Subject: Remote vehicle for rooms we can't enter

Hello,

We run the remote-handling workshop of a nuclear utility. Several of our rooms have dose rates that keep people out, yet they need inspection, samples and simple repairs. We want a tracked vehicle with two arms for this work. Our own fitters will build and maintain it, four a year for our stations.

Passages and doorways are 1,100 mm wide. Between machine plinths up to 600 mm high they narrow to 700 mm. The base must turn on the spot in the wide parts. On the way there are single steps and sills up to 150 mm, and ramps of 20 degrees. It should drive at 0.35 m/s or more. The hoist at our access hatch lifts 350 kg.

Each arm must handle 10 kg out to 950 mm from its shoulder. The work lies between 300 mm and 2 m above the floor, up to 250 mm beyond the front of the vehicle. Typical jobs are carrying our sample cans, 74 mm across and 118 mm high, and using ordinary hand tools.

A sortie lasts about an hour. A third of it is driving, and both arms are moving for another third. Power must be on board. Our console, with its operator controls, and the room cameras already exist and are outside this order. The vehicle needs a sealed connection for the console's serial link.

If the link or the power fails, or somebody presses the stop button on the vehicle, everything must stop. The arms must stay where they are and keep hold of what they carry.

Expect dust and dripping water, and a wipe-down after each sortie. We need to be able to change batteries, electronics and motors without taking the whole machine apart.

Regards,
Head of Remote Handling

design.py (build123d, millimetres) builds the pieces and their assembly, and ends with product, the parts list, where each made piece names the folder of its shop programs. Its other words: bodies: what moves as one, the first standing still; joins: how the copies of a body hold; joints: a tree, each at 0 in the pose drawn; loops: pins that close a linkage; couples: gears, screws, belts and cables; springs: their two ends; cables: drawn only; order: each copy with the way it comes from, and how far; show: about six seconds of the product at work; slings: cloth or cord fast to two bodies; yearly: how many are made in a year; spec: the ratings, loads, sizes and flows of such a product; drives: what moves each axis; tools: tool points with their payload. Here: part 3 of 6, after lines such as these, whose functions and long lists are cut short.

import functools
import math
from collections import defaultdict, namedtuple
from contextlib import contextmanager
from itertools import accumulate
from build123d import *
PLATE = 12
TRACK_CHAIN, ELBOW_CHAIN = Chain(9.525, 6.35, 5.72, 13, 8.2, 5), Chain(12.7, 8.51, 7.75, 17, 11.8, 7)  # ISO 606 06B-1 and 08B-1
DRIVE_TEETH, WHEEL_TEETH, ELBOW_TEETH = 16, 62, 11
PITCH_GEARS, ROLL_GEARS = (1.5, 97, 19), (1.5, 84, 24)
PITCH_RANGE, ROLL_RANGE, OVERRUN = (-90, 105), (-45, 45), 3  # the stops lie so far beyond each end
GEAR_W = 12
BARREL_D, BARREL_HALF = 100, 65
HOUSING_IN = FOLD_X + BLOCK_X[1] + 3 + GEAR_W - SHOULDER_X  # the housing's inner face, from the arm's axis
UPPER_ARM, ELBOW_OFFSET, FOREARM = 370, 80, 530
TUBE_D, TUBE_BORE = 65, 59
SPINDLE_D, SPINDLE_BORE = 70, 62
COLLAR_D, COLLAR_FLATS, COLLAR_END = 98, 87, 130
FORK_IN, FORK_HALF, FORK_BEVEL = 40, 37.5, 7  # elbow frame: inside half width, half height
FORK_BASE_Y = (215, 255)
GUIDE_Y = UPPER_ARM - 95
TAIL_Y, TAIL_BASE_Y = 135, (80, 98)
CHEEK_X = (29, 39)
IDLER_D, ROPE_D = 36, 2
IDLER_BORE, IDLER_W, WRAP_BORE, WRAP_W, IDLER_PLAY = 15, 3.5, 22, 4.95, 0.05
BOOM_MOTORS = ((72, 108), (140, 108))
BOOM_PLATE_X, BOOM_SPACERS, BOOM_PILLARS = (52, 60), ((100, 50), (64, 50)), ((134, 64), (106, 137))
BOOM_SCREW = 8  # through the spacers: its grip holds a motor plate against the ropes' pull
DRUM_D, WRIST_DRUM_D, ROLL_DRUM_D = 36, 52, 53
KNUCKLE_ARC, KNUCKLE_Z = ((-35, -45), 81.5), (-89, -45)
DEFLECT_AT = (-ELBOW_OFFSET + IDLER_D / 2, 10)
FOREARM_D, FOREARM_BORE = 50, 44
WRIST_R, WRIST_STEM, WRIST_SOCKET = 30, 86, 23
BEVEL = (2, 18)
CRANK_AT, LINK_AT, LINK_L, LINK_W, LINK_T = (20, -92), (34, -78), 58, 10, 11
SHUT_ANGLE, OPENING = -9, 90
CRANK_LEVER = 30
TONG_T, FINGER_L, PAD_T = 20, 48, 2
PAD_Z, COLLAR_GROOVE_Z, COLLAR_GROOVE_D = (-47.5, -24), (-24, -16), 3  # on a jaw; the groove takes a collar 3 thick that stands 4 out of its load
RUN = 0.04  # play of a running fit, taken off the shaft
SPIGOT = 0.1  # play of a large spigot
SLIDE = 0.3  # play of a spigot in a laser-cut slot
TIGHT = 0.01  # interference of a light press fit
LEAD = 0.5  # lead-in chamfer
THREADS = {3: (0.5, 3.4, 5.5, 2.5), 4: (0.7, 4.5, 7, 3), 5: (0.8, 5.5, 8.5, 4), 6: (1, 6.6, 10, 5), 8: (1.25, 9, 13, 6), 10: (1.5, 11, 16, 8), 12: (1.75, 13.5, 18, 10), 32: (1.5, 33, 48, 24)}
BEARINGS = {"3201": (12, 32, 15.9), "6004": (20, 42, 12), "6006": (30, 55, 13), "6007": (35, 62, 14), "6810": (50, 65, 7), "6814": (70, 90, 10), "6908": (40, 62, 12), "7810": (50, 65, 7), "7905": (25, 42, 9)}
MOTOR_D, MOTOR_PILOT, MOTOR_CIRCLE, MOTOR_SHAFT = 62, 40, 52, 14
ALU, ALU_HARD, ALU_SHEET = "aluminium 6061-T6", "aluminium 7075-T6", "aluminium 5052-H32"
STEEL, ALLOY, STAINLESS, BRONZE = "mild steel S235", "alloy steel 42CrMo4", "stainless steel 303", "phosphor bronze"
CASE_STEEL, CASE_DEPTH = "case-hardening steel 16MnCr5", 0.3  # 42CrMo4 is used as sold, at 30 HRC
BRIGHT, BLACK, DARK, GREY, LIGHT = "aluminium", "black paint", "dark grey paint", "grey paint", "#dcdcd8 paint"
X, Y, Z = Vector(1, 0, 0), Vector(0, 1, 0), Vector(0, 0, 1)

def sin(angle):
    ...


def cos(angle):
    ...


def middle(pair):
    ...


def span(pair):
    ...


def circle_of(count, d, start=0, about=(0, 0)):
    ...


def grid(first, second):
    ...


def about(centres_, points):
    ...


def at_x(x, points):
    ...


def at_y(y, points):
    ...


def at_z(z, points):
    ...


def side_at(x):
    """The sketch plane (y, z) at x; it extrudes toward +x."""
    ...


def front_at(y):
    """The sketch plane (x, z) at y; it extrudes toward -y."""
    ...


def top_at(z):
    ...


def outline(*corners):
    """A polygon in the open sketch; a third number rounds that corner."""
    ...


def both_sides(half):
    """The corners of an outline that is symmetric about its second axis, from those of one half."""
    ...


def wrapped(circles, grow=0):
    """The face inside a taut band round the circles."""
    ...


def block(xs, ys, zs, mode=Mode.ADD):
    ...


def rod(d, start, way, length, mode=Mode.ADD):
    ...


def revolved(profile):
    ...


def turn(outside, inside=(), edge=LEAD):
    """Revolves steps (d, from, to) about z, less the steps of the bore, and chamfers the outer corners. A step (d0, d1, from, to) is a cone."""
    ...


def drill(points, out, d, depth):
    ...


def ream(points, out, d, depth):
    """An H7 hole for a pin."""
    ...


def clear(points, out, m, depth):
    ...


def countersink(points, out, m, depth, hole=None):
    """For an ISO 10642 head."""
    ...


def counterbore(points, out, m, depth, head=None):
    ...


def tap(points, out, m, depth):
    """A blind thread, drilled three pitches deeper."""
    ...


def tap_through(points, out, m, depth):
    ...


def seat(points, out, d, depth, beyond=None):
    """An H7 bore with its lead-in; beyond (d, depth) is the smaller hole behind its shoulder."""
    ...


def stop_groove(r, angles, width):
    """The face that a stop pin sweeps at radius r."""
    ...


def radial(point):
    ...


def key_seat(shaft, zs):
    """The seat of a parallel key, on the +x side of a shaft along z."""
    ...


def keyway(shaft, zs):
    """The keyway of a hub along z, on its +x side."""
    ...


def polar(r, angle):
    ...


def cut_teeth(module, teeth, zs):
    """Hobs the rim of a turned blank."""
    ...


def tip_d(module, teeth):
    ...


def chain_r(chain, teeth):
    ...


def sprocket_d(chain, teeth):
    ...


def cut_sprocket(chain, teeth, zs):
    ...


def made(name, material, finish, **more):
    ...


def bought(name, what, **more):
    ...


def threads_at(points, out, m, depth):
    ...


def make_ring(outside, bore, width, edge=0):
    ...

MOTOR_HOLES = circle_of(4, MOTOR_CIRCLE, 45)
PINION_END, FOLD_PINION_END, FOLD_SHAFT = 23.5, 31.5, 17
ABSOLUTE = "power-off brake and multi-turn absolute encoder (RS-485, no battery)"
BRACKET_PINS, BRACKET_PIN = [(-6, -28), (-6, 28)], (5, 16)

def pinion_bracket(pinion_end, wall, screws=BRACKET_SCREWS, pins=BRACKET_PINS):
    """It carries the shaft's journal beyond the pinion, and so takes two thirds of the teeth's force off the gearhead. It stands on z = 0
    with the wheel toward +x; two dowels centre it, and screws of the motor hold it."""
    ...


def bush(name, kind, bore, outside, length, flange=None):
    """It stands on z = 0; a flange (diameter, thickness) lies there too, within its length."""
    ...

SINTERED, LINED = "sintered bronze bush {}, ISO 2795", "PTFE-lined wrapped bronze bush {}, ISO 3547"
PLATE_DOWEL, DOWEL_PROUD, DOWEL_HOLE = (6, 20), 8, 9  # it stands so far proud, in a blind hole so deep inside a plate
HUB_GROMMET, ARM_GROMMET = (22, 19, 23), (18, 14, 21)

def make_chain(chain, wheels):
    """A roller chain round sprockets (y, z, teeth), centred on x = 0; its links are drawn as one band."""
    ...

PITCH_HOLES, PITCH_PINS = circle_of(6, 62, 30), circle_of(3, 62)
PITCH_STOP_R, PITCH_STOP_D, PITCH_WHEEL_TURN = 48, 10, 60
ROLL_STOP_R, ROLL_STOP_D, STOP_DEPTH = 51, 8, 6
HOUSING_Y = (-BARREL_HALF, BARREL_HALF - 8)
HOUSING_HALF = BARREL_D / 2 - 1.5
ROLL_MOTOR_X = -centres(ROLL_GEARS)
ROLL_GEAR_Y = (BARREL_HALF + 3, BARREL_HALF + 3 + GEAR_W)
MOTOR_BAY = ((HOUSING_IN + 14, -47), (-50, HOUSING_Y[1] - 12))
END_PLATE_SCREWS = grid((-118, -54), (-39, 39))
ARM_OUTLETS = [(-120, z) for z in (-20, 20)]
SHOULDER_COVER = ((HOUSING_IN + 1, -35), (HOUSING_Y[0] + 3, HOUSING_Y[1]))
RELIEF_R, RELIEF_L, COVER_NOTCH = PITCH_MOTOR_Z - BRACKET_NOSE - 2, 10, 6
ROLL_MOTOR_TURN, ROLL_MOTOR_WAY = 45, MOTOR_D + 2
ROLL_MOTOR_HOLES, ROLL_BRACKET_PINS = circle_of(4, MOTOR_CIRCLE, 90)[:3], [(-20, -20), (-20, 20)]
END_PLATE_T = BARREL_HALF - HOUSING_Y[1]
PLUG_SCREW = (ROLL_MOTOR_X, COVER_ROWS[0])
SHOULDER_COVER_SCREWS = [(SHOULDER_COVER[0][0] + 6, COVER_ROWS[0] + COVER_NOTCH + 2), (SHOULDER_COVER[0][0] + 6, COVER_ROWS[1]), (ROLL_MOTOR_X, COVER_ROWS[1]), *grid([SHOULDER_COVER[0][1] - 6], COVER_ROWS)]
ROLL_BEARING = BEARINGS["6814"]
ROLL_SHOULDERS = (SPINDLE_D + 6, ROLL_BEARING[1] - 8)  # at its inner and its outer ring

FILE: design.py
@made("Shoulder housing", ALU, DARK)
def make_shoulder_housing():
    _, outside, width = ROLL_BEARING
    with BuildPart() as p:
        with BuildSketch(front_at(HOUSING_Y[1])):
            Circle(BARREL_D / 2)
            outline((HOUSING_IN, -HOUSING_HALF), (0, -HOUSING_HALF), (0, HOUSING_HALF), (HOUSING_IN, HOUSING_HALF))
        extrude(amount=span(HOUSING_Y))
        with BuildSketch(top_at(-BARREL_D / 2)):
            with Locations([tuple(map(middle, MOTOR_BAY))]):
                RectangleRounded(*map(span, MOTOR_BAY), 10.5)
        extrude(amount=BARREL_D, mode=Mode.SUBTRACT)
        with BuildSketch(side_at(HOUSING_IN)):
            Circle(BARREL_D)
            Circle(RELIEF_R, mode=Mode.SUBTRACT)
        extrude(amount=RELIEF_L, mode=Mode.SUBTRACT)
        for y, out in zip(HOUSING_Y, (-Y, Y)):
            seat([(0, y, 0)], out, outside - TIGHT, width, (ROLL_SHOULDERS[1], span(HOUSING_Y) / 2))
        for y, out in zip(HOUSING_Y, (-Y, Y)):
            drill([(ROLL_MOTOR_X, y, 0)], out, ROLL_MOTOR_WAY, 23)
        drill(at_y(HOUSING_Y[1], ARM_OUTLETS), Y, ARM_GROMMET[1], 23)
        seat([(HOUSING_IN, 0, 0)], -X, 30, 14)
        tap_through(at_x(HOUSING_IN, PITCH_HOLES), -X, 6, 14)
        drill(at_x(HOUSING_IN, circle_of(3, 62, PITCH_WHEEL_TURN)), -X, 6, 14)
        tap_through(at_y(HOUSING_Y[1], END_PLATE_SCREWS), Y, 5, 16)
        for way in (-1, 1):
            tap(at_z(way * HOUSING_HALF, SHOULDER_COVER_SCREWS), Z * way, 3, 8)
            clear(at_z(way * HOUSING_HALF, [PLUG_SCREW]), Z * way, 3, HOUSING_HALF - ROLL_MOTOR_WAY / 2 + 1)
    return p.part


@made("Housing plug", ALU, DARK)
def make_housing_plug():
    """It shuts the roll motor's way, flush with the housing's front, which is z = 0. One screw of each cover holds it."""
    d, wall = ROLL_MOTOR_WAY - 2 * SPIGOT, MOTOR_BAY[1][0] - HOUSING_Y[0]
    with BuildPart() as p:
        turn([(d, 0, wall - 1)])
        tap(at_z(PLUG_SCREW[1] - HOUSING_Y[0], circle_of(2, d, 90)), radial, 3, 9)
    return p.part


@made("Shoulder cover", ALU_SHEET, LIGHT)
def make_shoulder_cover():
    with BuildPart() as p:
        with BuildSketch(top_at(HOUSING_HALF)):
            with Locations([tuple(map(middle, SHOULDER_COVER))]):
                RectangleRounded(*map(span, SHOULDER_COVER), 2)
            with Locations((HOUSING_IN, SHOULDER_COVER[1][0])):
                RectangleRounded(2 * RELIEF_L, 2 * COVER_NOTCH, 2, mode=Mode.SUBTRACT)
        extrude(amount=1.5)
        clear(at_z(BARREL_D / 2, [*SHOULDER_COVER_SCREWS, PLUG_SCREW]), Z, 3, 1.5)
    return p.part


@made("End plate", ALU, DARK)
def make_end_plate():
    """It carries the roll motor and shuts the rear roll bearing in; the ends of its groove stop the roll."""
    with BuildPart() as p:
        with BuildSketch(front_at(BARREL_HALF)):
            Circle(BARREL_D / 2)
            outline((HOUSING_IN + 6, -HOUSING_HALF, 20), (0, -HOUSING_HALF), (0, HOUSING_HALF), (HOUSING_IN + 6, HOUSING_HALF, 20))
            Circle(ROLL_SHOULDERS[1] / 2, mode=Mode.SUBTRACT)
        extrude(amount=8)
        with BuildSketch(front_at(BARREL_HALF)):
            add(stop_groove(ROLL_STOP_R, (180 + ROLL_RANGE[0] - OVERRUN, 180 + ROLL_RANGE[1] + OVERRUN), ROLL_STOP_D + 0.6))
        extrude(amount=STOP_DEPTH - 1, mode=Mode.SUBTRACT)
        seat([(ROLL_MOTOR_X, HOUSING_Y[1], 0)], -Y, MOTOR_PILOT, END_PLATE_T)
        clear(at_y(HOUSING_Y[1], about([(ROLL_MOTOR_X, 0)], ROLL_MOTOR_HOLES)), -Y, 5, END_PLATE_T)
        ream(at_y(HOUSING_Y[1], about([(ROLL_MOTOR_X, 0)], ROLL_BRACKET_PINS)), -Y, BRACKET_PIN[0] - 2 * TIGHT, END_PLATE_T)
        countersink(at_y(BARREL_HALF, END_PLATE_SCREWS), Y, 5, 8)
        drill(at_y(BARREL_HALF, ARM_OUTLETS), Y, ARM_GROMMET[0], 8)
    return p.part


@made("Roll bracket", ALU_HARD, DARK)
def make_roll_bracket():
    return pinion_bracket(PINION_END, END_PLATE_T, ROLL_MOTOR_HOLES, ROLL_BRACKET_PINS)


# ---------------------------------------------------------------- upper arm
# Round pieces lie along z, which counts forward from the shoulder.

TUBE_Z = (85, FORK_BASE_Y[1] - 4)
COLLAR_SCREWS = [(*s, z) for s in circle_of(4, COLLAR_FLATS) for z in (97, 118)]
BASE_SCREWS_Y = (FORK_BASE_Y[0] + 9, FORK_BASE_Y[1] - 13)
SOCKET_SCREWS = {1: [(x, middle(BASE_SCREWS_Y)) for x in (-11, 11)], -1: [(0, y) for y in BASE_SCREWS_Y]}  # x and forward; above and below the tube
COLLAR_HOLES = at_z(79, circle_of(2, COLLAR_FLATS, 90))
TUBE_HOLES = [(*s, z) for s in circle_of(2, TUBE_D, 45) for z in (COLLAR_END + 9, FORK_BASE_Y[0] - 9)]
TAIL_HALF = 43.5
TAIL_GEAR_PINS = [(-15.5, -38), (15.5, 38)]
FORK_SCREWS_Z, TAIL_SCREWS_Z, TAIL_DOWELS_Z = (-24, 24), (-35, 35), (-23.5, 23.5)
FORK_DOWELS = [(-middle(BASE_SCREWS_Y), z) for z in (-28, 28)]  # they take the pull of chain and ropes
FORK_OUT = FORK_IN + PLATE
CAP_D, CAP_HOLES = 56, circle_of(4, 49)
ELBOW_SERVO_CIRCLE = 68
CHAIN_BEARING = BEARINGS["6004"]


def to_radius(points, r):
    return [radial(p).normalized() * r + Z * p[2] for p in points]


@made("Roll spindle", ALU_HARD, BRIGHT)
def make_roll_spindle():
    with BuildPart() as p:
        d, rear = SPINDLE_D, -HOUSING_Y[1]
        outside = [(d - SPIGOT, -TAIL_BASE_Y[1], rear), (d - SPIGOT, d + TIGHT, rear, rear + 1), (d + TIGHT, rear + 1, BARREL_HALF), (ROLL_SHOULDERS[0], BARREL_HALF, BARREL_HALF + 2), (COLLAR_D, BARREL_HALF + 2, COLLAR_END)]
        turn(outside, [(SPINDLE_BORE, -TAIL_BASE_Y[1], TUBE_Z[0]), (TUBE_D + 0.2, TUBE_Z[0], COLLAR_END)])
        with BuildSketch(top_at(BARREL_HALF + 2)):
            Circle(COLLAR_D)
            Rectangle(COLLAR_FLATS, COLLAR_FLATS, mode=Mode.SUBTRACT)
        extrude(amount=COLLAR_END, mode=Mode.SUBTRACT)
        countersink(COLLAR_SCREWS, radial, 5, 14)
        drill(COLLAR_HOLES, radial, 5, 14)
        tap_through(at_z(-middle(TAIL_BASE_Y), circle_of(2, SPINDLE_D, 90)), radial, 5, 6)
    return p.part


@made("Upper arm tube", ALU, BRIGHT)
def make_upper_arm_tube():
    """It is screwed and bonded into its two sockets. The small holes drain it."""
    with BuildPart() as p:
        turn([(TUBE_D, *TUBE_Z)], [(TUBE_BORE, *TUBE_Z)], 0)
        tap_through(to_radius(COLLAR_SCREWS, TUBE_D / 2), radial, 5, 5)
        for way, screws in SOCKET_SCREWS.items():
            tap_through([(x, way * TUBE_D / 2, z) for x, z in screws], Y * way, 5, 7)
        drill(TUBE_HOLES, radial, 4, 5)
    return p.part


@made("Roll wheel", CASE_STEEL, "blackened steel")
def make_roll_wheel():
    """Along z, which here counts backward."""
    module, teeth, _ = ROLL_GEARS
    with BuildPart() as p:
        turn([(ROLL_SHOULDERS[0] - 1, HOUSING_Y[1], ROLL_GEAR_Y[0]), (tip_d(module, teeth), *ROLL_GEAR_Y)], [(SPINDLE_D, HOUSING_Y[1], ROLL_GEAR_Y[1])], 0.3)
        cut_teeth(module, teeth, ROLL_GEAR_Y)
        drill([(x, -z, ROLL_GEAR_Y[1]) for x, z in TAIL_GEAR_PINS], Z, 5, GEAR_W)
        drill([(-ROLL_STOP_R, 0, ROLL_GEAR_Y[1])], Z, ROLL_STOP_D, GEAR_W)
    return p.part


@made("Tail base", ALU, BLACK)
def make_tail_base():
    y = middle(TAIL_BASE_Y)
    with BuildPart() as p:
        with BuildSketch(front_at(TAIL_BASE_Y[1])):
            RectangleRounded(2 * FORK_IN, 2 * TAIL_HALF, 4)
        extrude(amount=span(TAIL_BASE_Y))
        seat([(0, TAIL_BASE_Y[0], 0)], -Y, SPINDLE_D, span(TAIL_BASE_Y))
        drill(at_y(TAIL_BASE_Y[0], TAIL_GEAR_PINS), -Y, 5, span(TAIL_BASE_Y))
        for way in (-1, 1):
            countersink([(0, y, way * TAIL_HALF)], Z * way, 5, 10)
            tap([(way * FORK_IN, y, z) for z in TAIL_SCREWS_Z], X * way, 6, 15)
            ream([(way * FORK_IN, y, z) for z in TAIL_DOWELS_Z], X * way, 6 - 2 * TIGHT, 9)
    return p.part


def fork_plate(root, pivot, half, end_r):
    """A side plate on x = FORK_IN, from y = root to the bearing at y = pivot, which a cap or the servo shuts in."""
    way = math.copysign(1, pivot - root)
    with BuildPart() as p:
        with BuildSketch(side_at(FORK_IN)):
            outline((root, -half), (root + way * 50, -half), (pivot, -end_r), (pivot, end_r), (root + way * 50, half), (root, half))
            with Locations((pivot, 0)):
                Circle(end_r)
        extrude(amount=PLATE)
        seat([(FORK_IN, pivot, 0)], -X, CHAIN_BEARING[1] - TIGHT, PLATE)
        tap_through(at_x(FORK_OUT, about([(pivot, 0)], CAP_HOLES)), X, 3, PLATE)
    return p.part


@made("Tail plate", ALU, BLACK)
def make_tail_plate():
    y = middle(TAIL_BASE_Y)
    with BuildPart() as p:
        add(fork_plate(TAIL_BASE_Y[0] + 1, TAIL_Y, TAIL_HALF, TAIL_HALF))
        countersink([(FORK_OUT, y, z) for z in TAIL_SCREWS_Z], X, 6, PLATE)
        ream([(FORK_IN, y, z) for z in TAIL_DOWELS_Z], -X, 6 + 2 * TIGHT, PLATE)
        countersink(at_x(FORK_IN, circle_of(6, ELBOW_SERVO_CIRCLE, 0, (TAIL_Y, 0))), -X, 5, PLATE)
    return p.part


@made("Elbow plate", ALU, DARK)
def make_elbow_plate():
    with BuildPart() as p:
        add(fork_plate(-FORK_BASE_Y[0], -UPPER_ARM, FORK_HALF, 34))
        with BuildSketch(front_at(-FORK_BASE_Y[0])):
            for way in (-1, 1):
                outline((FORK_OUT, way * (FORK_HALF - FORK_BEVEL)), (FORK_OUT, way * FORK_HALF), (FORK_OUT - FORK_BEVEL, way * FORK_HALF))
        extrude(amount=UPPER_ARM, mode=Mode.SUBTRACT)
        countersink(at_x(FORK_OUT, grid([-y for y in BASE_SCREWS_Y], FORK_SCREWS_Z)), X, 5, PLATE)
        ream(at_x(FORK_IN, FORK_DOWELS), -X, PLATE_DOWEL[0] + 2 * TIGHT, DOWEL_HOLE)
        seat([(FORK_IN, -GUIDE_Y, 0)], -X, 12, PLATE)
        tap_through(at_x(FORK_OUT, about([(-GUIDE_Y, 0)], CAP_HOLES)), X, 3, PLATE)
    return p.part

@made("Elbow base", ALU, DARK)
def make_elbow_base():
    with BuildPart() as p:
        block((-FORK_IN, FORK_IN), (-FORK_BASE_Y[1], -FORK_BASE_Y[0]), (-FORK_HALF, FORK_HALF))
        seat([(0, -FORK_BASE_Y[0], 0)], Y, TUBE_D + 0.2, TUBE_Z[1] - FORK_BASE_Y[0], (TUBE_BORE + 2, span(FORK_BASE_Y)))
        for way in (-1, 1):
            countersink([(x, -y, way * FORK_HALF) for x, y in SOCKET_SCREWS[way]], Z * way, 5, 9)
            tap(at_x(way * FORK_IN, grid([-y for y in BASE_SCREWS_Y], FORK_SCREWS_Z)), X * way, 5, 11)
            ream(at_x(way * FORK_IN, FORK_DOWELS), X * way, PLATE_DOWEL[0] - 2 * TIGHT, PLATE_DOWEL[1] - DOWEL_PROUD)
    return p.part


@made("Bearing cap", ALU, BRIGHT)
def make_bearing_cap():
    """It bears on the outer ring only."""
    with BuildPart() as p:
        turn([(CAP_D, 0, 4), (26, 4, 6)])
        drill([(0, 0, 0)], -Z, 34, 1)
        clear(at_z(0, CAP_HOLES), -Z, 3, 4)
    return p.part


ELBOW_SERVO = f"flat brushless servo actuator 48 V 300 W, 7 A, 12 A peak, geared 120:1, 84 Nm rated, 140 Nm peak, hollow shaft 20, with {ABSOLUTE}"
ELBOW_SERVO_HOLES = circle_of(6, ELBOW_SERVO_CIRCLE, 30)
SERVO_SOCKET = (44, FORK_OUT + 62)
SERVO_OUTPUT = (30, 50)  # outside, length
SERVO_KEY = (FORK_OUT + 2, FORK_OUT + 47)


@bought("Elbow servo", ELBOW_SERVO, finish="black paint", grams=1900, threads=threads_at(at_z(FORK_OUT, ELBOW_SERVO_HOLES), -Z, 5, 11))
def make_elbow_servo():
    with BuildPart() as p:
        turn([(2 * TAIL_HALF - 1, FORK_OUT, FORK_OUT + 54), (72, FORK_OUT + 54, FORK_OUT + 70)])
        rod(10, (0, 0, SERVO_SOCKET[1]), X, SERVO_SOCKET[0])
        drill([(0, 0, FORK_OUT)], -Z, SERVO_OUTPUT[0] + RUN, SERVO_OUTPUT[1])
        tap(at_z(FORK_OUT, ELBOW_SERVO_HOLES), -Z, 5, 11)
    return p.part


@bought("Elbow servo output", ELBOW_SERVO, finish="steel", grams=150)
def make_elbow_servo_output():
    zs = (FORK_OUT + 0.5, FORK_OUT + SERVO_OUTPUT[1] - 0.05)
    with BuildPart() as p:
        turn([(SERVO_OUTPUT[0], *zs)], [(20 + RUN, *zs)], 0)
        keyway(20, zs)
    return p.part


SPROCKET_HUB, SHAFT_END, CROSS_PIN = 9, FORK_OUT - 2, (6, 36)


def lanes(start, width, count):
    """The middles of so many idlers that lie side by side from x = start on."""
    return [start + (k + 0.5) * (width + IDLER_PLAY) for k in range(count)]


WRAP_XS, GUIDE_XS = lanes(SPROCKET_HUB, WRAP_W, 4), lanes(SPROCKET_HUB, IDLER_W, 4)
GUIDE_END = SPROCKET_HUB + 4 * (IDLER_W + IDLER_PLAY)


def chain_shaft(driven_end):
    """It is in one with the elbow chain's sprocket. The wrap idlers run beside that, and a cross pin drives each cheek."""
    t, seat_d = ELBOW_CHAIN.tooth / 2, CHAIN_BEARING[0] + TIGHT
    half = lambda end: [(30, t, SPROCKET_HUB), (WRAP_BORE - RUN, SPROCKET_HUB, CHEEK_X[0]), (seat_d, CHEEK_X[0], end)]
    with BuildPart() as p:
        turn([(d, -b, -a) for d, a, b in half(SHAFT_END)[::-1]] + [(sprocket_d(ELBOW_CHAIN, ELBOW_TEETH), -t, t)] + half(SERVO_KEY[1] + 2 if driven_end else SHAFT_END), edge=0.3)
        cut_sprocket(ELBOW_CHAIN, ELBOW_TEETH, (-t, t))
        drill([(0, seat_d / 2, way * middle(CHEEK_X)) for way in (-1, 1)], Y, CROSS_PIN[0], seat_d + 1)
        if driven_end:
            key_seat(20, SERVO_KEY)
    return p.part


@made("Elbow shaft", ALLOY, "steel")
def make_elbow_shaft():
    return chain_shaft(False)


@made("Boom shaft", ALLOY, "steel")
def make_boom_shaft():
    return chain_shaft(True)


@made("Shaft spacer", "stainless steel 304", "steel")
def make_shaft_spacer():
    return make_ring(26, 20.3, FORK_IN - CHEEK_X[1])


CHAIN_TAIL, TURNBUCKLE = 57, (11, 45)  # from a sprocket to its chain's ends; diameter, length


@bought("Elbow chain", "two roller chains 08B-1, 18 kN, of 15 links, joined by two M6 tie rods of class 10.9 with turnbuckles", finish="blackened steel", grams=480)
def make_elbow_chain():
    """The turnbuckles are reached between the elbow plates."""
    r, ys = chain_r(ELBOW_CHAIN, ELBOW_TEETH), (CHAIN_TAIL - UPPER_ARM, TAIL_Y - CHAIN_TAIL)
    with BuildPart() as p:
        add(make_chain(ELBOW_CHAIN, [(-UPPER_ARM, 0, ELBOW_TEETH), (TAIL_Y, 0, ELBOW_TEETH)]))
        block((-10, 10), ys, (-2 * r, 2 * r), Mode.SUBTRACT)
        for z in (-r, r):
            for y in ys:
                block((-5, 5), (y - 5, y + 5), (z - 5, z + 5))
            rod(6, (0, ys[0], z), Y, span(ys))
            rod(TURNBUCKLE[0], (0, ys[0] + 8, z), Y, TURNBUCKLE[1])
    return p.part


ROPE_GROOVE = ROPE_D + 0.1


def rope_wheel(d, zs, flange, bore, rim, edge=0):
    """A wheel of pitch diameter d, with a flat barrel between two flanges."""
    a, b = zs[0] + flange, zs[1] - flange
    with BuildPart() as p:
        turn([(rim, zs[0], a), (d - ROPE_D, a, b), (rim, b, zs[1])], [(bore, *zs)], edge)
    return p.part


def round_groove(d, width=None):
    """The groove of one rope at z = 0, on the pitch diameter d. With a width, it has a flat floor between the same round corners."""
    with BuildSketch(Plane.XZ) as groove:
        with Locations(((d - ROPE_D) / 2, 0)):
            if width:
                RectangleRounded(d / 4, width, ROPE_GROOVE / 2, align=(Align.MIN, Align.CENTER))
            else:
                SlotOverall(d / 4, ROPE_GROOVE, align=(Align.MIN, Align.CENTER))
    revolve(groove.sketch, Axis.Z, mode=Mode.SUBTRACT)


def sheave(d, rim, width, bore, hub=()):
    with BuildPart() as p:
        turn([(rim, -width / 2, width / 2), *hub], [(bore, -width / 2, hub[0][2] if hub else width / 2)], 0.2)
        round_groove(d)
    return p.part


@made("Idler", BRONZE, "bronze")
def make_idler():
    return sheave(IDLER_D, IDLER_D + 1.5 * ROPE_D, IDLER_W, IDLER_BORE)


WRAP_FLANGE, WRAP_RIM = 0.4, IDLER_D + 2.5 * ROPE_D
WRAP_GROOVE = WRAP_W - 2 * WRAP_FLANGE


@made("Wrap idler", BRONZE, "bronze")
def make_wrap_idler():
    """A rope goes right round it, and so stays on through the elbow's range; its groove takes two turns side by side. The flanges shift the
    turns along as it spins, and stand on roots of the rope's radius."""
    with BuildPart() as p:
        add(rope_wheel(IDLER_D + ROPE_GROOVE, (-WRAP_W / 2, WRAP_W / 2), WRAP_FLANGE, WRAP_BORE, WRAP_RIM, 0.3))
        round_groove(IDLER_D, WRAP_GROOVE)
    return p.part


STUD_SEAT, STUD_HEAD, STUD_PLAY = 2, 1.5, 0.2


def stud(d, held, m):
    """A screw from behind draws it into its seat in a wall, whose face is z = 0; its head keeps a sheave on."""
    neck = held + STUD_PLAY
    with BuildPart() as p:
        turn([(d - RUN, -STUD_SEAT, neck), (d + 4, neck, neck + STUD_HEAD)], edge=0.3)
        tap_through([(0, 0, -STUD_SEAT)], -Z, m, STUD_SEAT + neck + STUD_HEAD)
    return p.part


def idler_pin(collar, shoulder, end, collar_d=20):
    """Idlers run on both sides of its collar."""
    half = [(IDLER_BORE - RUN, collar, shoulder), (12 - RUN, shoulder, end)]
    with BuildPart() as p:
        turn([(d, -b, -a) for d, a, b in half[::-1]] + [(collar_d, -collar, collar)] + half)
    return p.part


@made("Guide pin", STAINLESS, "steel")
def make_guide_pin():
    return idler_pin(SPROCKET_HUB, FORK_IN, FORK_OUT - 1)


@made("Guide spacer", ALU, BRIGHT)
def make_guide_spacer():
    return make_ring(20, IDLER_BORE + 0.25, FORK_IN - GUIDE_END - 0.2, LEAD)


# ---------------------------------------------------------------- balance boom: origin on its pivot, drawn with the elbow square


def cheek_bore(hub_r, across):
    """The bore, and the hole for its cross pin."""
    seat([(0, 0, CHEEK_X[1])], Z, CHAIN_BEARING[0] + RUN, span(CHEEK_X))
    drill([(0, -hub_r, middle(CHEEK_X))], -Y, CROSS_PIN[0], across)


# One strand of the forearm's rope changes sides over two idlers on a plate between the cheeks
# The plate's frame has y from the pivot to the far motors; the strand lies in its plane z = -IDLER_D / 2
BOOM_ANGLE = math.degrees(math.atan2(*BOOM_MOTORS[1][::-1]))
DRUM_X, STRAND_APART = 20, 3  # the middle of a drum's barrel; between its two strands as they leave it
WRAP_SHIFT = WRAP_GROOVE - ROPE_D - 0.1  # between the two turns on a wrap idler
CROSSING_IDLERS = [(STRAND_APART / 2 - DRUM_X + IDLER_D / 2, 118), (CHEEK_X[0] - IDLER_D / 2 - ROPE_D, 55)]
CROSSING_TOP = -(IDLER_D + IDLER_W + STUD_PLAY) / 2
CROSSING_Y, CROSSING_Z, CROSSING_SCREWS_Y = (45, 128), (CROSSING_TOP - 8, CROSSING_TOP), (60, 88)
CROSSING_SCREWS = [tuple(Vector(y, middle(CROSSING_Z)).rotate(Axis.Z, BOOM_ANGLE))[:2] for y in CROSSING_SCREWS_Y]


@made("Boom cheek", ALU_HARD, BRIGHT)
def make_boom_cheek():
    with BuildPart() as p:
        with BuildSketch(top_at(CHEEK_X[0])):
            add(wrapped([(0, 0, 19), (*CROSSING_SCREWS[0], 7), *[(*s, 11) for s in BOOM_SPACERS]]))
        extrude(amount=span(CHEEK_X))
        cheek_bore(19, 45)
        tap_through(at_z(CHEEK_X[1], BOOM_SPACERS), Z, BOOM_SCREW, span(CHEEK_X))
        clear(at_z(CHEEK_X[1], CROSSING_SCREWS), Z, 4, span(CHEEK_X))
    return p.part


@made("Crossing plate", ALU, BRIGHT)
def make_crossing_plate():
    with BuildPart() as p:
        with BuildSketch(top_at(CROSSING_Z[0])):
            outline(*both_sides([(CHEEK_X[0], CROSSING_Y[0], 2), (CHEEK_X[0], CROSSING_SCREWS_Y[1] + 8, 2), (11, CROSSING_Y[1], 8)]))
        extrude(amount=span(CROSSING_Z))
        seat(at_z(CROSSING_Z[1], CROSSING_IDLERS), Z, IDLER_BORE, STUD_SEAT)
        countersink(at_z(CROSSING_Z[0], CROSSING_IDLERS), -Z, 5, span(CROSSING_Z) - STUD_SEAT)
        for way in (-1, 1):
            tap([(way * CHEEK_X[0], y, middle(CROSSING_Z)) for y in CROSSING_SCREWS_Y], X * way, 4, 8)
    return p.part


@made("Idler stud", STAINLESS, "steel")
def make_idler_stud():
    return stud(IDLER_BORE, IDLER_W, 5)


@made("Boom spacer", ALU, BLACK)
def make_boom_spacer():
    return make_ring(20, THREADS[BOOM_SCREW][1], BOOM_PLATE_X[0] - CHEEK_X[1], LEAD)


@made("Motor plate", ALU, BRIGHT)
def make_motor_plate():
    with BuildPart() as p:
        with BuildSketch(side_at(BOOM_PLATE_X[0])):
            add(wrapped([(*BOOM_SPACERS[1], 11), (*BOOM_SPACERS[0], 11), (*BOOM_PILLARS[0], 11), (*BOOM_MOTORS[1], 34), (*BOOM_PILLARS[1], 11), (*BOOM_MOTORS[0], 34)]))
        extrude(amount=span(BOOM_PLATE_X))
        clear(at_x(BOOM_PLATE_X[1], BOOM_SPACERS), X, BOOM_SCREW, span(BOOM_PLATE_X))
        clear(at_x(BOOM_PLATE_X[1], BOOM_PILLARS), X, 6, span(BOOM_PLATE_X))
        seat(at_x(BOOM_PLATE_X[1], BOOM_MOTORS), X, MOTOR_PILOT, span(BOOM_PLATE_X))
        clear(at_x(BOOM_PLATE_X[1], about(BOOM_MOTORS, MOTOR_HOLES)), X, 5, span(BOOM_PLATE_X))
    return p.part


@made("Boom pillar", ALU, BRIGHT)
def make_boom_pillar():
    with BuildPart() as p:
        turn([(14, -BOOM_PLATE_X[0], BOOM_PLATE_X[0])], edge=0)
        for way in (-1, 1):
            tap([(0, 0, way * BOOM_PLATE_X[0])], Z * way, 6, 14)
    return p.part


# A rope drum is in two halves, each with the end of one strand. Sizes count from its motor's face
DRUM_Z, DRUM_SPLIT = (10, BOOM_PLATE_X[1] - 1), BOOM_PLATE_X[1] - DRUM_X
DRUM_BARREL, DRUM_FLANGE = (DRUM_SPLIT - 7.5, DRUM_SPLIT + 7.5), 7
DRUM_HUB, DRUM_JOURNAL, DRUM_COLLAR, DRUM_GRUB = 26, 24, 46, DRUM_Z[0] + 7
ROPE_HOLE, FERRULE = 2.4, (4.5, 4.5)  # a ferrule's seat: diameter, depth
ANCHOR_AT = polar((DRUM_D - ROPE_D + ROPE_HOLE) / 2 + 0.1, 120)
CLAMP_X, CLAMP_Z, CLAMP_SLIT, CLAMP_SEAT, CLAMP_ROOM = 17.5, middle((DRUM_BARREL[1], DRUM_Z[1])), 2, 6, 4.5


def rope_anchor(z, out, wall):
    """The rope leaves the barrel through the wall, and its swaged ferrule lies in the seat beyond."""
    drill([(*ANCHOR_AT, z)], out, *FERRULE)
    drill([(*ANCHOR_AT, z)], out, ROPE_HOLE, wall)


@made("Rope drum", ALU_HARD, BRIGHT)
def make_rope_drum():
    """The keyed half. Each strand has two and a half turns at the middle of its travel, and so keeps more than one at its ends."""
    flange = DRUM_BARREL[0] - DRUM_FLANGE
    with BuildPart() as p:
        turn([(DRUM_HUB, DRUM_Z[0], flange), (DRUM_COLLAR, flange, DRUM_BARREL[0]), (DRUM_D - ROPE_D, DRUM_BARREL[0], DRUM_SPLIT), (DRUM_JOURNAL - RUN, DRUM_SPLIT, DRUM_Z[1])], [(MOTOR_SHAFT, *DRUM_Z)], 0.3)
        keyway(MOTOR_SHAFT, DRUM_Z)
        tap_through([(0, DRUM_HUB / 2, DRUM_GRUB)], Y, 4, 8)
        rope_anchor(flange, -Z, DRUM_FLANGE)
    return p.part


@made("Tension drum", ALU_HARD, BRIGHT)
def make_tension_drum():
    """The loose half. With the servo's brake on, a hook spanner in its hole winds in as much rope as it takes to reach 9.4 Nm, which is
    520 N in both strands: more than half the peak pull, so that neither goes slack. Its screw then clamps it on the keyed half."""
    r = DRUM_COLLAR / 2
    with BuildPart() as p:
        turn([(DRUM_D - ROPE_D, DRUM_SPLIT, DRUM_BARREL[1]), (DRUM_COLLAR, DRUM_BARREL[1], DRUM_Z[1])], [(DRUM_JOURNAL, DRUM_SPLIT, DRUM_Z[1])], 0.3)
        block((0, r), (-CLAMP_SLIT / 2, CLAMP_SLIT / 2), (DRUM_SPLIT, DRUM_Z[1]), Mode.SUBTRACT)
        with BuildSketch(front_at(CLAMP_SEAT)):
            with Locations((CLAMP_X - CLAMP_ROOM, CLAMP_Z - CLAMP_ROOM)):
                RectangleRounded(r, r, CLAMP_ROOM, align=Align.MIN)
        extrude(amount=-r, mode=Mode.SUBTRACT)
        clear([(CLAMP_X, CLAMP_SEAT, CLAMP_Z)], Y, 5, CLAMP_SEAT)
        tap_through([(CLAMP_X, -CLAMP_X, CLAMP_Z)], -Y, 5, CLAMP_X)
        drill([(*polar(r, angle), CLAMP_Z) for angle in (90, 180, 270)], radial, 4, 4)
        rope_anchor(DRUM_Z[1], Z, DRUM_Z[1] - DRUM_BARREL[1])
    return p.part


# ---------------------------------------------------------------- knuckle and forearm: origin on the elbow axis

KNUCKLE_HALF, KNUCKLE_SCREWS_Y = 36.5, (-29.5, 29.5)
KNUCKLE_SCREWS = grid((-middle(CHEEK_X), middle(CHEEK_X)), KNUCKLE_SCREWS_Y)
HOOD_T, HOOD_ANGLES, HOOD_SCREW_ANGLES = 1.5, (122, 179), (129, 160)
CHEEK_HOLES = {6: [(-95, -10), (-96, -31)], 3: [(-63, 23), (-50, 25)]}  # by diameter
FOREARM_BEARINGS = ("7810", "6810")  # the lower has angular contact, 25 degrees, and takes the ropes' pull on the forearm
FOREARM_BEARINGS_Z = (KNUCKLE_Z[0], KNUCKLE_Z[1] - 11)
FOREARM_STUB, FOREARM_COLLAR_END, FOREARM_SCREW_Z, ROPE_WAY = -134, -122, -113, 40
ROLL_GROOVE, ROLL_FLANGE, ROLL_RIM = 6.5, 2, ROLL_DRUM_D + 2 * ROPE_D
ROLL_DRUM_Z = tuple(-IDLER_D / 2 + way * (ROLL_GROOVE / 2 + ROLL_FLANGE) for way in (-1, 1))  # in the plane in which its strands leave the wrap idlers
FOREARM_SLEEVE_D = 57
NIPPLE_HOLE, NIPPLE_SUNK, NIPPLE_SLOT = 4.6, 2.4, 2.5  # for a swaged ball of 4.5, whose middle lies so far under the rope's
WRIST_SCREWS_Z = [WRIST_STEM - z for z in (17.5, 10.5, 3.5)]
WRIST_MOUTH, LINER_PLATE_T, LINER_D = WRIST_STEM - WRIST_SOCKET, 2, 3
EAR_Y, EAR_HALF, EAR_HOLE = 26, 3, 4


def on_knuckle(angle, lift=0):
    (y, z), r = KNUCKLE_ARC
    return (y + (r + lift) * cos(angle), z + (r + lift) * sin(angle))


@made("Knuckle cheek", ALU_HARD, BRIGHT)
def make_knuckle_cheek():
    """Drawn flat: its x and y are the arm's y and z."""
    foot, heel = KNUCKLE_Z[1], KNUCKLE_HALF - ELBOW_OFFSET
    with BuildPart() as p:
        with BuildSketch(top_at(CHEEK_X[0])):
            with BuildLine():
                ThreePointArc(on_knuckle(180), on_knuckle(135), on_knuckle(84))
                Line(on_knuckle(84), polar(32, 78))
                ThreePointArc(polar(32, 78), polar(32, 0), polar(32, -90))
                Line(polar(32, -90), (heel + 13, -32))
                RadiusArc((heel + 13, -32), (heel, foot), -13)
                Line((heel, foot), on_knuckle(180))
            make_face()
        extrude(amount=span(CHEEK_X))
        cheek_bore(32, 54)
        ream([(*DEFLECT_AT, CHEEK_X[1])], Z, 12, span(CHEEK_X))
        for d, places in CHEEK_HOLES.items():
            drill(at_z(CHEEK_X[1], places), Z, d, span(CHEEK_X))
        tap([(y - ELBOW_OFFSET, foot, middle(CHEEK_X)) for y in KNUCKLE_SCREWS_Y], -Y, 5, 12)
        for angle in HOOD_SCREW_ANGLES:
            tap([(*on_knuckle(angle), middle(CHEEK_X))], (*polar(1, angle), 0), 3, 6)
    return p.part


@made("Knuckle hood", ALU_SHEET, BRIGHT)
def make_knuckle_hood():
    ends = (HOOD_ANGLES[0], middle(HOOD_ANGLES), HOOD_ANGLES[1])
    with BuildPart() as p:
        with BuildSketch(side_at(-CHEEK_X[1])):
            with BuildLine():
                for lift in (0, HOOD_T):
                    ThreePointArc(*[on_knuckle(a, lift) for a in ends])
                for a in HOOD_ANGLES:
                    Line(on_knuckle(a), on_knuckle(a, HOOD_T))
            make_face()
        extrude(amount=2 * CHEEK_X[1])
        for angle in HOOD_SCREW_ANGLES:
            clear([(way * middle(CHEEK_X), *on_knuckle(angle, HOOD_T)) for way in (-1, 1)], (0, *polar(1, angle)), 3, HOOD_T + 1)
    return p.part


@made("Knuckle collar", ALU, BRIGHT)
def make_knuckle_collar():
    """About the forearm's axis."""
    square, width = KNUCKLE_Z[0] + 14, BEARINGS["6810"][2]
    with BuildPart() as p:
        with BuildSketch(top_at(square)):
            RectangleRounded(2 * CHEEK_X[1], 2 * KNUCKLE_HALF, 5)
        extrude(amount=KNUCKLE_Z[1] - square)
        rod(72, (0, 0, KNUCKLE_Z[0]), Z, 14)
        seat([(0, 0, KNUCKLE_Z[1])], Z, 65 - TIGHT, KNUCKLE_Z[1] - FOREARM_BEARINGS_Z[1], (60, span(KNUCKLE_Z)))
        seat([(0, 0, KNUCKLE_Z[0])], -Z, 65 - TIGHT, width)
        clear(at_z(KNUCKLE_Z[1], KNUCKLE_SCREWS), Z, 5, KNUCKLE_Z[1] - square)
    return p.part


DEFLECT_COLLAR = SPROCKET_HUB  # so its idlers lie in line with the guide pin's
DEFLECT_XS, DEFLECT_END = lanes(DEFLECT_COLLAR, IDLER_W, 3), DEFLECT_COLLAR + 3 * (IDLER_W + IDLER_PLAY)


@made("Knuckle pin", ALLOY, "steel")
def make_knuckle_pin():
    return idler_pin(DEFLECT_COLLAR, *CHEEK_X, collar_d=18)


@made("Knuckle spacer", ALU, BRIGHT)
def make_knuckle_spacer():
    return make_ring(20, IDLER_BORE + 0.25, CHEEK_X[0] - DEFLECT_END - 0.2, LEAD)


def nipple_seat(d, z):
    """On the +x side of a drum of pitch diameter d: the hole that a rope's nipple lies in, and the slot by which the rope dives to it."""
    centre = d / 2 - NIPPLE_SUNK
    with BuildSketch(side_at(centre - ROPE_HOLE / 2)) as slot:
        with Locations((0, z)):
            Rectangle(d, NIPPLE_SLOT)
    extrude(slot.sketch, d / 4, mode=Mode.SUBTRACT)
    drill([(d / 2, 0, z)], X, NIPPLE_HOLE, NIPPLE_SUNK + NIPPLE_HOLE / 2)


@made("Forearm spindle", ALU_HARD, BRIGHT)
def make_forearm_spindle():
    """The roll drum is its top. Its two strands are one rope, and each lies three quarters round it at the middle of the roll; the knuckle's
    cheeks keep them on. The wrist's ropes pass down its bore."""
    flange = FOREARM_BEARINGS_Z[1] + BEARINGS["6810"][2]
    with BuildPart() as p:
        turn([(FOREARM_BORE - 0.3, FOREARM_STUB, KNUCKLE_Z[0] + 0.3), (FOREARM_D + TIGHT, KNUCKLE_Z[0] + 0.3, flange), (54, flange, ROLL_DRUM_Z[0])], [(ROPE_WAY, FOREARM_STUB, ROLL_DRUM_Z[0])], 0)
        add(rope_wheel(ROLL_DRUM_D, ROLL_DRUM_Z, ROLL_FLANGE, ROPE_WAY, ROLL_RIM, 0.3))
        nipple_seat(ROLL_DRUM_D, middle(ROLL_DRUM_Z))
        clear(at_z(FOREARM_SCREW_Z, circle_of(4, FOREARM_BORE)), radial, 5, 3)
    return p.part


@made("Forearm collar", ALU, BRIGHT)
def make_forearm_collar():
    top, foot = KNUCKLE_Z[0], FOREARM_COLLAR_END
    with BuildPart() as p:
        turn([(FOREARM_SLEEVE_D, foot, top - 15), (64, top - 15, top - 2), (54, top - 2, top)], [(FOREARM_D + 0.2, foot, top)])
        countersink(at_z(FOREARM_SCREW_Z, circle_of(4, FOREARM_SLEEVE_D)), radial, 5, 6)
    return p.part


@made("Forearm tube", ALU, BRIGHT)
def make_forearm_tube():
    """Epoxy fills its seats on the spindle and in the collar. The small hole drains it."""
    zs = (WRIST_MOUTH + LINER_PLATE_T - FOREARM, KNUCKLE_Z[0] - 0.5)
    with BuildPart() as p:
        turn([(FOREARM_D, *zs)], [(FOREARM_BORE, *zs)], 0)
        tap_through(at_z(FOREARM_SCREW_Z, circle_of(4, FOREARM_D)), radial, 5, 5)
        tap_through([(way * FOREARM_D / 2, 0, z - FOREARM) for way in (-1, 1) for z in WRIST_SCREWS_Z], radial, 3, 5)
        drill([(0, -FOREARM_D / 2, WRIST_STEM + 17 - FOREARM)], radial, 4, 5)
    return p.part


# ---------------------------------------------------------------- wrist: origin where its axes cross

WRIST_CHEEK, WRIST_EDGE = 24, 8
WRIST_PIN, WRIST_SEAT, WRIST_EYE = (10, 25), 4.5, 6  # the shoulder at the end of a bush's seat shuts the spider's dowel in
WRIST_TIE, WRIST_TIE_SEAT = (25, 30), 8  # y and z of the screws between the halves, x of their heads
WRIST_POCKET, WRIST_OPENING = WRIST_DRUM_D / 2 + 1.4, 20
BEVEL_FRONT, BEVEL_BACK = 11.3, 20
THRUST_FLANGE, END_PLAY = (18, 1), 0.1  # each bevel runs between two such flanges
SIDE_HUB, TONG_HUB = (18, WRIST_CHEEK - THRUST_FLANGE[1] - END_PLAY), (14, 26.3)  # across the flats, end
# The drum's groove is a right-handed helix through the nipple's seat
WRIST_DRUM_Z, NIPPLE_Z, WRIST_CUP = (13.4, SIDE_HUB[1]), 18.2, (45, 39.2, 17)  # the cup's mouth, and its bore from that z on
GROOVE_PITCH, GROOVE_DEPTH, GROOVE_FLOOR = 2.25, 0.6, 0.8
# Four sheaves take the strands from the forearm's middle plane to the drums
GUIDE_D, GUIDE_RIM, GUIDE_BORE, GUIDE_HUB, GUIDE_Z = 26, 28.4, 10, (16, 3.8), 48
GUIDE_PLANES = {way: NIPPLE_Z + way * GUIDE_HUB[1] / 2 for way in (-1, 1)}  # x of the strand that goes to the drum's -y and +y side
GUIDE_WALL = GUIDE_PLANES[1] + (IDLER_W + STUD_PLAY) / 2
GUIDES = [(way * GUIDE_D / 2, GUIDE_Z) for way in (-1, 1)]
GUIDE_WINDOW = (36, 12, 5.5)  # through the socket's floor: width, height, corner radius
SHEAVE_D, SHEAVE_W, SHEAVE_Z = 30, 6, 7
SHEAVES = [(way * SHEAVE_D / 2, SHEAVE_Z) for way in (-1, 1)]
GRIP_SWING = SHEAVE_D / 2 + SHEAVE_Z  # a bent wrist takes the grip rope less far than this from the forearm's axis
SPIDER_HALF, SPIDER_WIDE, SPIDER_TOP, SPIDER_SLOT = BEVEL_FRONT - THRUST_FLANGE[1] - END_PLAY, 20.5, 12.5, 3.2
TONG_BUSH, TONG_FLANGE, TONG_BUSH_FOOT = (10, 13, 10), (16, 1.5), -39.5
STEM_SHOULDER, STEM_END, STEM_THREAD, STEM_RELIEF, STEM_NUT = TONG_BUSH_FOOT - END_PLAY, -46, 8, (6.2, 2), (13, 6)
NECK_D, NECK_END = 22, -36


@made("Liner plate", "stainless steel 304", "steel")
def make_liner_plate():
    """It lies between the forearm's end and the wrist, and holds the ends of the four liners, which are flared on both sides of it.
    Its ears key it to the wrist halves, and the grip rope swings in its slot."""
    with BuildPart() as p:
        with BuildSketch():
            Circle(FOREARM_D / 2 - 0.2)
            Rectangle(2 * EAR_HALF - SLIDE, 2 * EAR_Y + EAR_HOLE - 1.4)
            SlotOverall(2 * GRIP_SWING, 8, rotation=90, mode=Mode.SUBTRACT)
            for way in (-1, 1):
                with Locations((way * NIPPLE_Z, 0)):
                    SlotCenterToCenter(GUIDE_HUB[1], LINER_D, mode=Mode.SUBTRACT)
        extrude(amount=LINER_PLATE_T)
    return p.part


@made("Wrist half", ALU, BRIGHT)
def make_wrist_half():
    r, guide_room = WRIST_R, GUIDE_RIM / 2 + 0.4
    with BuildPart() as p:
        with BuildSketch(side_at(0)):
            Circle(r)
            outline((-r, 0), (r, 0), (r, WRIST_STEM), (-r, WRIST_STEM))
        extrude(amount=r)
        fillet([e for e in p.faces().sort_by(Axis.X)[-1].edges() if e.center().Z < WRIST_STEM - 1], WRIST_EDGE)
        with BuildSketch(side_at(0)):  # room for the drum, and the ways of its strands
            add(wrapped([(0, 0, WRIST_POCKET), (0, GUIDE_Z - 12, 6)]))
        extrude(amount=WRIST_CHEEK, mode=Mode.SUBTRACT)
        with BuildSketch(side_at(0)):  # for the guide sheaves, and their strands' window
            add(wrapped([(*guide, guide_room) for guide in GUIDES]))
            with Locations((0, WRIST_MOUTH)):
                RectangleRounded(*GUIDE_WINDOW)
        extrude(amount=GUIDE_WALL, mode=Mode.SUBTRACT)
        with BuildSketch(side_at(0)):  # for the grip rope and its sheaves
            Circle(math.ceil(math.hypot(*SHEAVES[0]) + SHEAVE_D / 2 + 0.4))
            RectangleRounded(2 * GRIP_SWING, 2 * (WRIST_MOUTH + 8), 6)
        extrude(amount=SHEAVE_W / 2 + 1, mode=Mode.SUBTRACT)
        block((0, NECK_D / 2 + 1), (-r, r), (-r, WRIST_OPENING), Mode.SUBTRACT)
        drill([(0, 0, WRIST_STEM)], Z, FOREARM_D + 0.2, WRIST_SOCKET)
        drill([(0, way * EAR_Y, WRIST_MOUTH + LINER_PLATE_T / 2) for way in (-1, 1)], -X, EAR_HOLE, EAR_HALF)
        seat([(WRIST_CHEEK, 0, 0)], -X, 12, WRIST_SEAT, (WRIST_EYE, r - WRIST_CHEEK))
        seat(at_x(GUIDE_WALL, GUIDES), -X, GUIDE_BORE, STUD_SEAT)
        countersink(at_x(r, GUIDES), X, 4, r - GUIDE_WALL - STUD_SEAT)
        countersink([(r, 0, z) for z in WRIST_SCREWS_Z], X, 3, 7)
        counterbore([(r, *WRIST_TIE)], X, 3, r, head=r - WRIST_TIE_SEAT)
        tap([(0, -WRIST_TIE[0], WRIST_TIE[1])], -X, 3, 10)
    return p.part


@made("Guide sheave", BRONZE, "bronze")
def make_guide_sheave():
    """Two lie side by side, one of them turned over, so that their rims pass each other."""
    return sheave(GUIDE_D, GUIDE_RIM, IDLER_W, GUIDE_BORE, [(GUIDE_HUB[0], IDLER_W / 2, IDLER_W / 2 + GUIDE_HUB[1])])


@made("Guide stud", STAINLESS, "steel")
def make_guide_stud():
    return stud(GUIDE_BORE, IDLER_W + GUIDE_HUB[1], 4)


BEVEL_BUSH = 8
bush("Wrist bush", LINED, 10, 12, WRIST_SEAT + THRUST_FLANGE[1] - 2 * END_PLAY, THRUST_FLANGE)  # faced to length
bush("Bevel bush", LINED, 10, 12, BEVEL_BUSH + THRUST_FLANGE[1], THRUST_FLANGE)
bush("Tong bush", SINTERED, *TONG_BUSH, TONG_FLANGE)


def make_bevel(flats, end):
    """A mitre gear with its apex at the origin and its hexagon hub toward +z."""
    module, teeth = BEVEL
    r, pitch = module * teeth / 2, 360 / teeth
    levels = ((r - 1.25 * module, 0.31), (r, 0.22), (r + 1.1 * module, 0.085))  # radius in the pitch circle's plane, half a tooth in pitches
    corners = [polar(radius, pitch * (k + way * half)) for k in range(teeth) for way in (-1, 1) for radius, half in levels[::-way]]
    with BuildPart() as p:
        for z in (BEVEL_FRONT, BEVEL_BACK):
            with BuildSketch(top_at(z)):
                outline(*[(u * z / r, v * z / r) for u, v in corners])
        loft(ruled=True)
        add(revolved([(0, 0), (2 * r, 0), (2 * r - BEVEL_BACK, BEVEL_BACK), (0, BEVEL_BACK)]), mode=Mode.INTERSECT)
        with BuildSketch(top_at(BEVEL_BACK)):
            RegularPolygon(flats / 2 + TIGHT, 6, major_radius=False)
        extrude(amount=end - BEVEL_BACK)
        drill([(0, 0, end)], Z, 10.4, end)
        drill([(0, 0, BEVEL_FRONT)], -Z, 12, BEVEL_BUSH)
    return p.part


for name, hub in (("Side bevel", SIDE_HUB), ("Tong bevel", TONG_HUB)):
    bought(name, f"hardened mitre gear, module {BEVEL[0]}, {BEVEL[1]} teeth, bore 12, hexagon hub {hub[0]}", material=CASE_STEEL, finish="steel")(functools.partial(make_bevel, *hub))


@made("Wrist drum", ALU_HARD, BRIGHT)
def make_wrist_drum():
    """A cup over its bevel. Its two strands are one rope, whose nipple lies in the middle of the groove. Each strand lies 306 degrees round it
    at the middle of its travel, and from 41 to 571 at the ends. The wrist half stands 1.8 over the crests, and keeps the rope in its groove."""
    (a, b), floor, (mouth, bore, cone_end) = WRIST_DRUM_Z, (WRIST_DRUM_D - ROPE_D) / 2, WRIST_CUP
    top, wide, start = floor + GROOVE_DEPTH + 0.1, GROOVE_FLOOR / 2 + GROOVE_DEPTH + 0.1, NIPPLE_Z - 3 * GROOVE_PITCH
    with BuildPart(mode=Mode.PRIVATE) as one_turn:
        with BuildSketch(Plane.XZ):
            outline((floor, start - GROOVE_FLOOR / 2), (top, start - wide), (top, start + wide), (floor, start + GROOVE_FLOOR / 2))
        sweep(path=Edge.make_helix(GROOVE_PITCH, GROOVE_PITCH, floor, (0, 0, start)), is_frenet=True)
    with BuildPart() as p:
        turn([(2 * (floor + GROOVE_DEPTH), a, b)], [(mouth, bore, a, cone_end), (bore, cone_end, BEVEL_BACK), (SIDE_HUB[0] - 1, BEVEL_BACK, b)], 0)
        for k in range(6):
            add(Pos(0, 0, k * GROOVE_PITCH) * one_turn.part, mode=Mode.SUBTRACT)
        nipple_seat(WRIST_DRUM_D, NIPPLE_Z)
        with BuildSketch(top_at(BEVEL_BACK)):
            RegularPolygon(SIDE_HUB[0] / 2, 6, major_radius=False)
        extrude(amount=b - BEVEL_BACK, mode=Mode.SUBTRACT)
    return p.part


SPIDER_FLOOR, SPIDER_BRIDGE = SHEAVE_Z - SHEAVE_D / 2 - 0.2, (6, -5.7)  # the bridge's half width and top
STEM_BORES, SPIDER_D = (4.2, 3.5), 46
STEM_SCREW = {"d": STEM_THREAD, "pitch": THREADS[STEM_THREAD][0]}


@made("Wrist spider", ALLOY, "steel", threads=[{"male": True, **STEM_SCREW, "from": [0, 0, STEM_SHOULDER - STEM_RELIEF[1]], "to": [0, 0, STEM_END]}])
def make_wrist_spider():
    """The tongs roll on its hollow stem. Two sheaves in its slot lead the grip rope down the stem's axis, whichever way the wrist is bent."""
    h, relief = SPIDER_HALF, STEM_SHOULDER - STEM_RELIEF[1]
    with BuildPart() as p:
        turn([(STEM_THREAD - 2 * LEAD, STEM_THREAD, STEM_END, STEM_END + LEAD), (STEM_THREAD, STEM_END + LEAD, relief), (STEM_RELIEF[0], relief, STEM_SHOULDER), (10, STEM_SHOULDER, -h), (SPIDER_D, -h, SPIDER_TOP)], [(STEM_BORES[0], STEM_END, -14), (STEM_BORES[1], -14, SPIDER_TOP)], 0)
        with BuildSketch(top_at(-h)):
            Circle(SPIDER_D)
            Rectangle(2 * h, 2 * SPIDER_WIDE, mode=Mode.SUBTRACT)
        extrude(amount=h + SPIDER_TOP, mode=Mode.SUBTRACT)
        block((-SPIDER_SLOT, SPIDER_SLOT), (-SPIDER_WIDE, SPIDER_WIDE), (SPIDER_BRIDGE[1], SPIDER_TOP), Mode.SUBTRACT)
        with BuildSketch(top_at(SPIDER_FLOOR)):
            with Locations([(0, way * (SPIDER_BRIDGE[0] + SPIDER_WIDE / 2)) for way in (-1, 1)]):
                RectangleRounded(2 * SPIDER_SLOT, SPIDER_WIDE, 2.6)
        extrude(amount=h, mode=Mode.SUBTRACT)
        ream([(h, 0, 0)], X, 10 - 2 * TIGHT, 2 * h)
        ream(at_x(h, SHEAVES), X, 6 - 2 * TIGHT, 2 * h)
    return p.part


@made("Stem nut", ALLOY, "steel", threads=threads_at([(0, 0, 0)], Z, STEM_THREAD, STEM_NUT[1]))
def make_stem_nut():
    """It is tight against the stem's shoulder, and the flange of the tongs' bush runs on its face. A tubular key turns it by the slot in its end."""
    d, h = STEM_NUT
    with BuildPart() as p:
        turn([(d, -h, 0)], edge=0.3)
        block((-d, d), (-1.25, 1.25), (-h, 1.5 - h), Mode.SUBTRACT)
        tap_through([(0, 0, 0)], Z, STEM_THREAD, h)
    return p.part


@made("Grip sheave", BRONZE, "bronze")
def make_grip_sheave():
    """The round grooves of the two enclose the rope between them."""
    return sheave(SHEAVE_D, SHEAVE_D - 0.2, SHEAVE_W, 6.03)


# ---------------------------------------------------------------- tongs

PIN_D, PIN_HOLE = 4, 4.03
SLOT_HALF, SLOT_TOP, TONG_FOOT = LINK_T / 2 + 0.2, -69, -107
ROD_PIN_X, ROD_BLADE = CRANK_LEVER - CRANK_AT[0], 2.4
# The swivel, from the crosshead's pins upward
SWIVEL_BEARING, SWIVEL_D, TONG_BORE = (5, 12, 4), 16.3, 16.5
SWIVEL_SPIGOT, SWIVEL_PIN = (13.5, 19.5), (3, 16)
ROD_HEAD = (SWIVEL_SPIGOT[1] + 0.3, SWIVEL_SPIGOT[1] + 2.3)
SWIVEL_TOP, ROD_D, ROD_TOP = ROD_HEAD[1] + SWIVEL_BEARING[2] + 1.7, 4, 63
CROSSHEAD_D, CROSSHEAD_HALF = 2 * ROD_PIN_X + 8, 5.5
FORK_L = CRANK_LEVER + 4
LINK_STEP = (LINK_AT[0] - CRANK_AT[0], LINK_AT[1] - CRANK_AT[1])
JAW_FACE = -(CRANK_AT[0] + LINK_L * sin(SHUT_ANGLE))  # the pad's face, from the crank's end


def link_angle(gap):
    return math.degrees(math.asin(sin(SHUT_ANGLE) + gap / 2 / LINK_L))


MID_ANGLE = (link_angle(0) + link_angle(OPENING)) / 2


def rod_z(gap):
    return CRANK_AT[1] + CRANK_LEVER * math.tan(math.radians(MID_ANGLE - link_angle(gap)))

@made("Tong body", ALU_HARD, BLACK)
def make_tong_body():
    h = TONG_T / 2
    with BuildPart() as p:
        with BuildSketch(front_at(h)):
            outline((-14, NECK_END), (-44, -78, 10), (-25, -101, 8), (0, TONG_FOOT, 20), (25, -101, 8), (44, -78, 10), (14, NECK_END))
        extrude(amount=TONG_T)
        rod(TONG_T, (0, 0, NECK_END), Z, -BEVEL_BACK - NECK_END)
        block((-50, 50), (-SLOT_HALF, SLOT_HALF), (-110, SLOT_TOP), Mode.SUBTRACT)
        top = -BEVEL_BACK
        with BuildSketch(top_at(top)):
            RegularPolygon(TONG_HUB[0] / 2, 6, major_radius=False)
        extrude(amount=-TONG_HUB[1] - top, mode=Mode.SUBTRACT)
        ream([(0, 0, top)], Z, TONG_BUSH[1], top - TONG_BUSH_FOOT - TONG_FLANGE[1])
        drill([(0, 0, TONG_FOOT)], -Z, TONG_BORE, TONG_BUSH_FOOT + TONG_FLANGE[1] - TONG_FOOT)
        ream([(way * x, h, z) for way in (-1, 1) for x, z in (CRANK_AT, LINK_AT)], Y, PIN_D - 2 * TIGHT, TONG_T)
    return p.part


def tong_bar():
    with BuildSketch(front_at(LINK_T / 2)) as bar:
        with Locations((0, -LINK_L / 2)):
            SlotCenterToCenter(LINK_L, LINK_W, rotation=90)
    return bar.sketch


@made("Tong link", ALU_HARD, BLACK)
def make_tong_link():
    with BuildPart() as p:
        extrude(tong_bar(), LINK_T)
        ream(at_y(LINK_T / 2, [(0, 0), (0, -LINK_L)]), Y, PIN_HOLE, LINK_T)
    return p.part


@made("Tong crank", ALLOY, "blackened steel")
def make_tong_crank():
    """Its hardened fork reaches past the middle to the far pin of the crosshead."""
    lever = 180 - MID_ANGLE
    with BuildPart() as p:
        extrude(tong_bar(), LINK_T)
        with BuildSketch(front_at(LINK_T / 2)):
            Rectangle(FORK_L, LINK_W, rotation=lever, align=(Align.MIN, Align.CENTER))
            with Locations(polar(FORK_L - 0.5, lever)):
                SlotCenterToCenter(10, PIN_D + 0.06, rotation=lever, mode=Mode.SUBTRACT)
        extrude(amount=LINK_T / 2 - ROD_BLADE - 0.2)
        ream(at_y(LINK_T / 2, [(0, 0), (0, -LINK_L)]), Y, PIN_HOLE, LINK_T)
    return p.part


@made("Jaw", ALU_HARD, BLACK)
def make_jaw():
    """The groove above its pad holds the collar of a heavy load."""
    face, h = JAW_FACE + PAD_T, TONG_T / 2
    with BuildPart() as p:
        with BuildSketch(front_at(h)):
            outline((face, -FINGER_L), (face + 5, -FINGER_L, 2), (5, -18, 30), (23, 10, 8), (15, 23, 6), (face, 3, 6))
        extrude(amount=TONG_T)
        block((-20, 30), (-SLOT_HALF, SLOT_HALF), (-7, 30), Mode.SUBTRACT)
        block((face - 1, face + COLLAR_GROOVE_D), (-TONG_T, TONG_T), COLLAR_GROOVE_Z, Mode.SUBTRACT)
        ream(at_y(h, [(0, 0), LINK_STEP]), Y, PIN_D - 2 * TIGHT, TONG_T)
    return p.part


@made("Jaw pad", "rubber NBR", "black rubber")
def make_jaw_pad():
    with BuildPart() as p:
        with BuildSketch(side_at(JAW_FACE)):
            with Locations((0, middle(PAD_Z))):
                RectangleRounded(TONG_T - 2, span(PAD_Z), 2)
        extrude(amount=PAD_T)
    return p.part
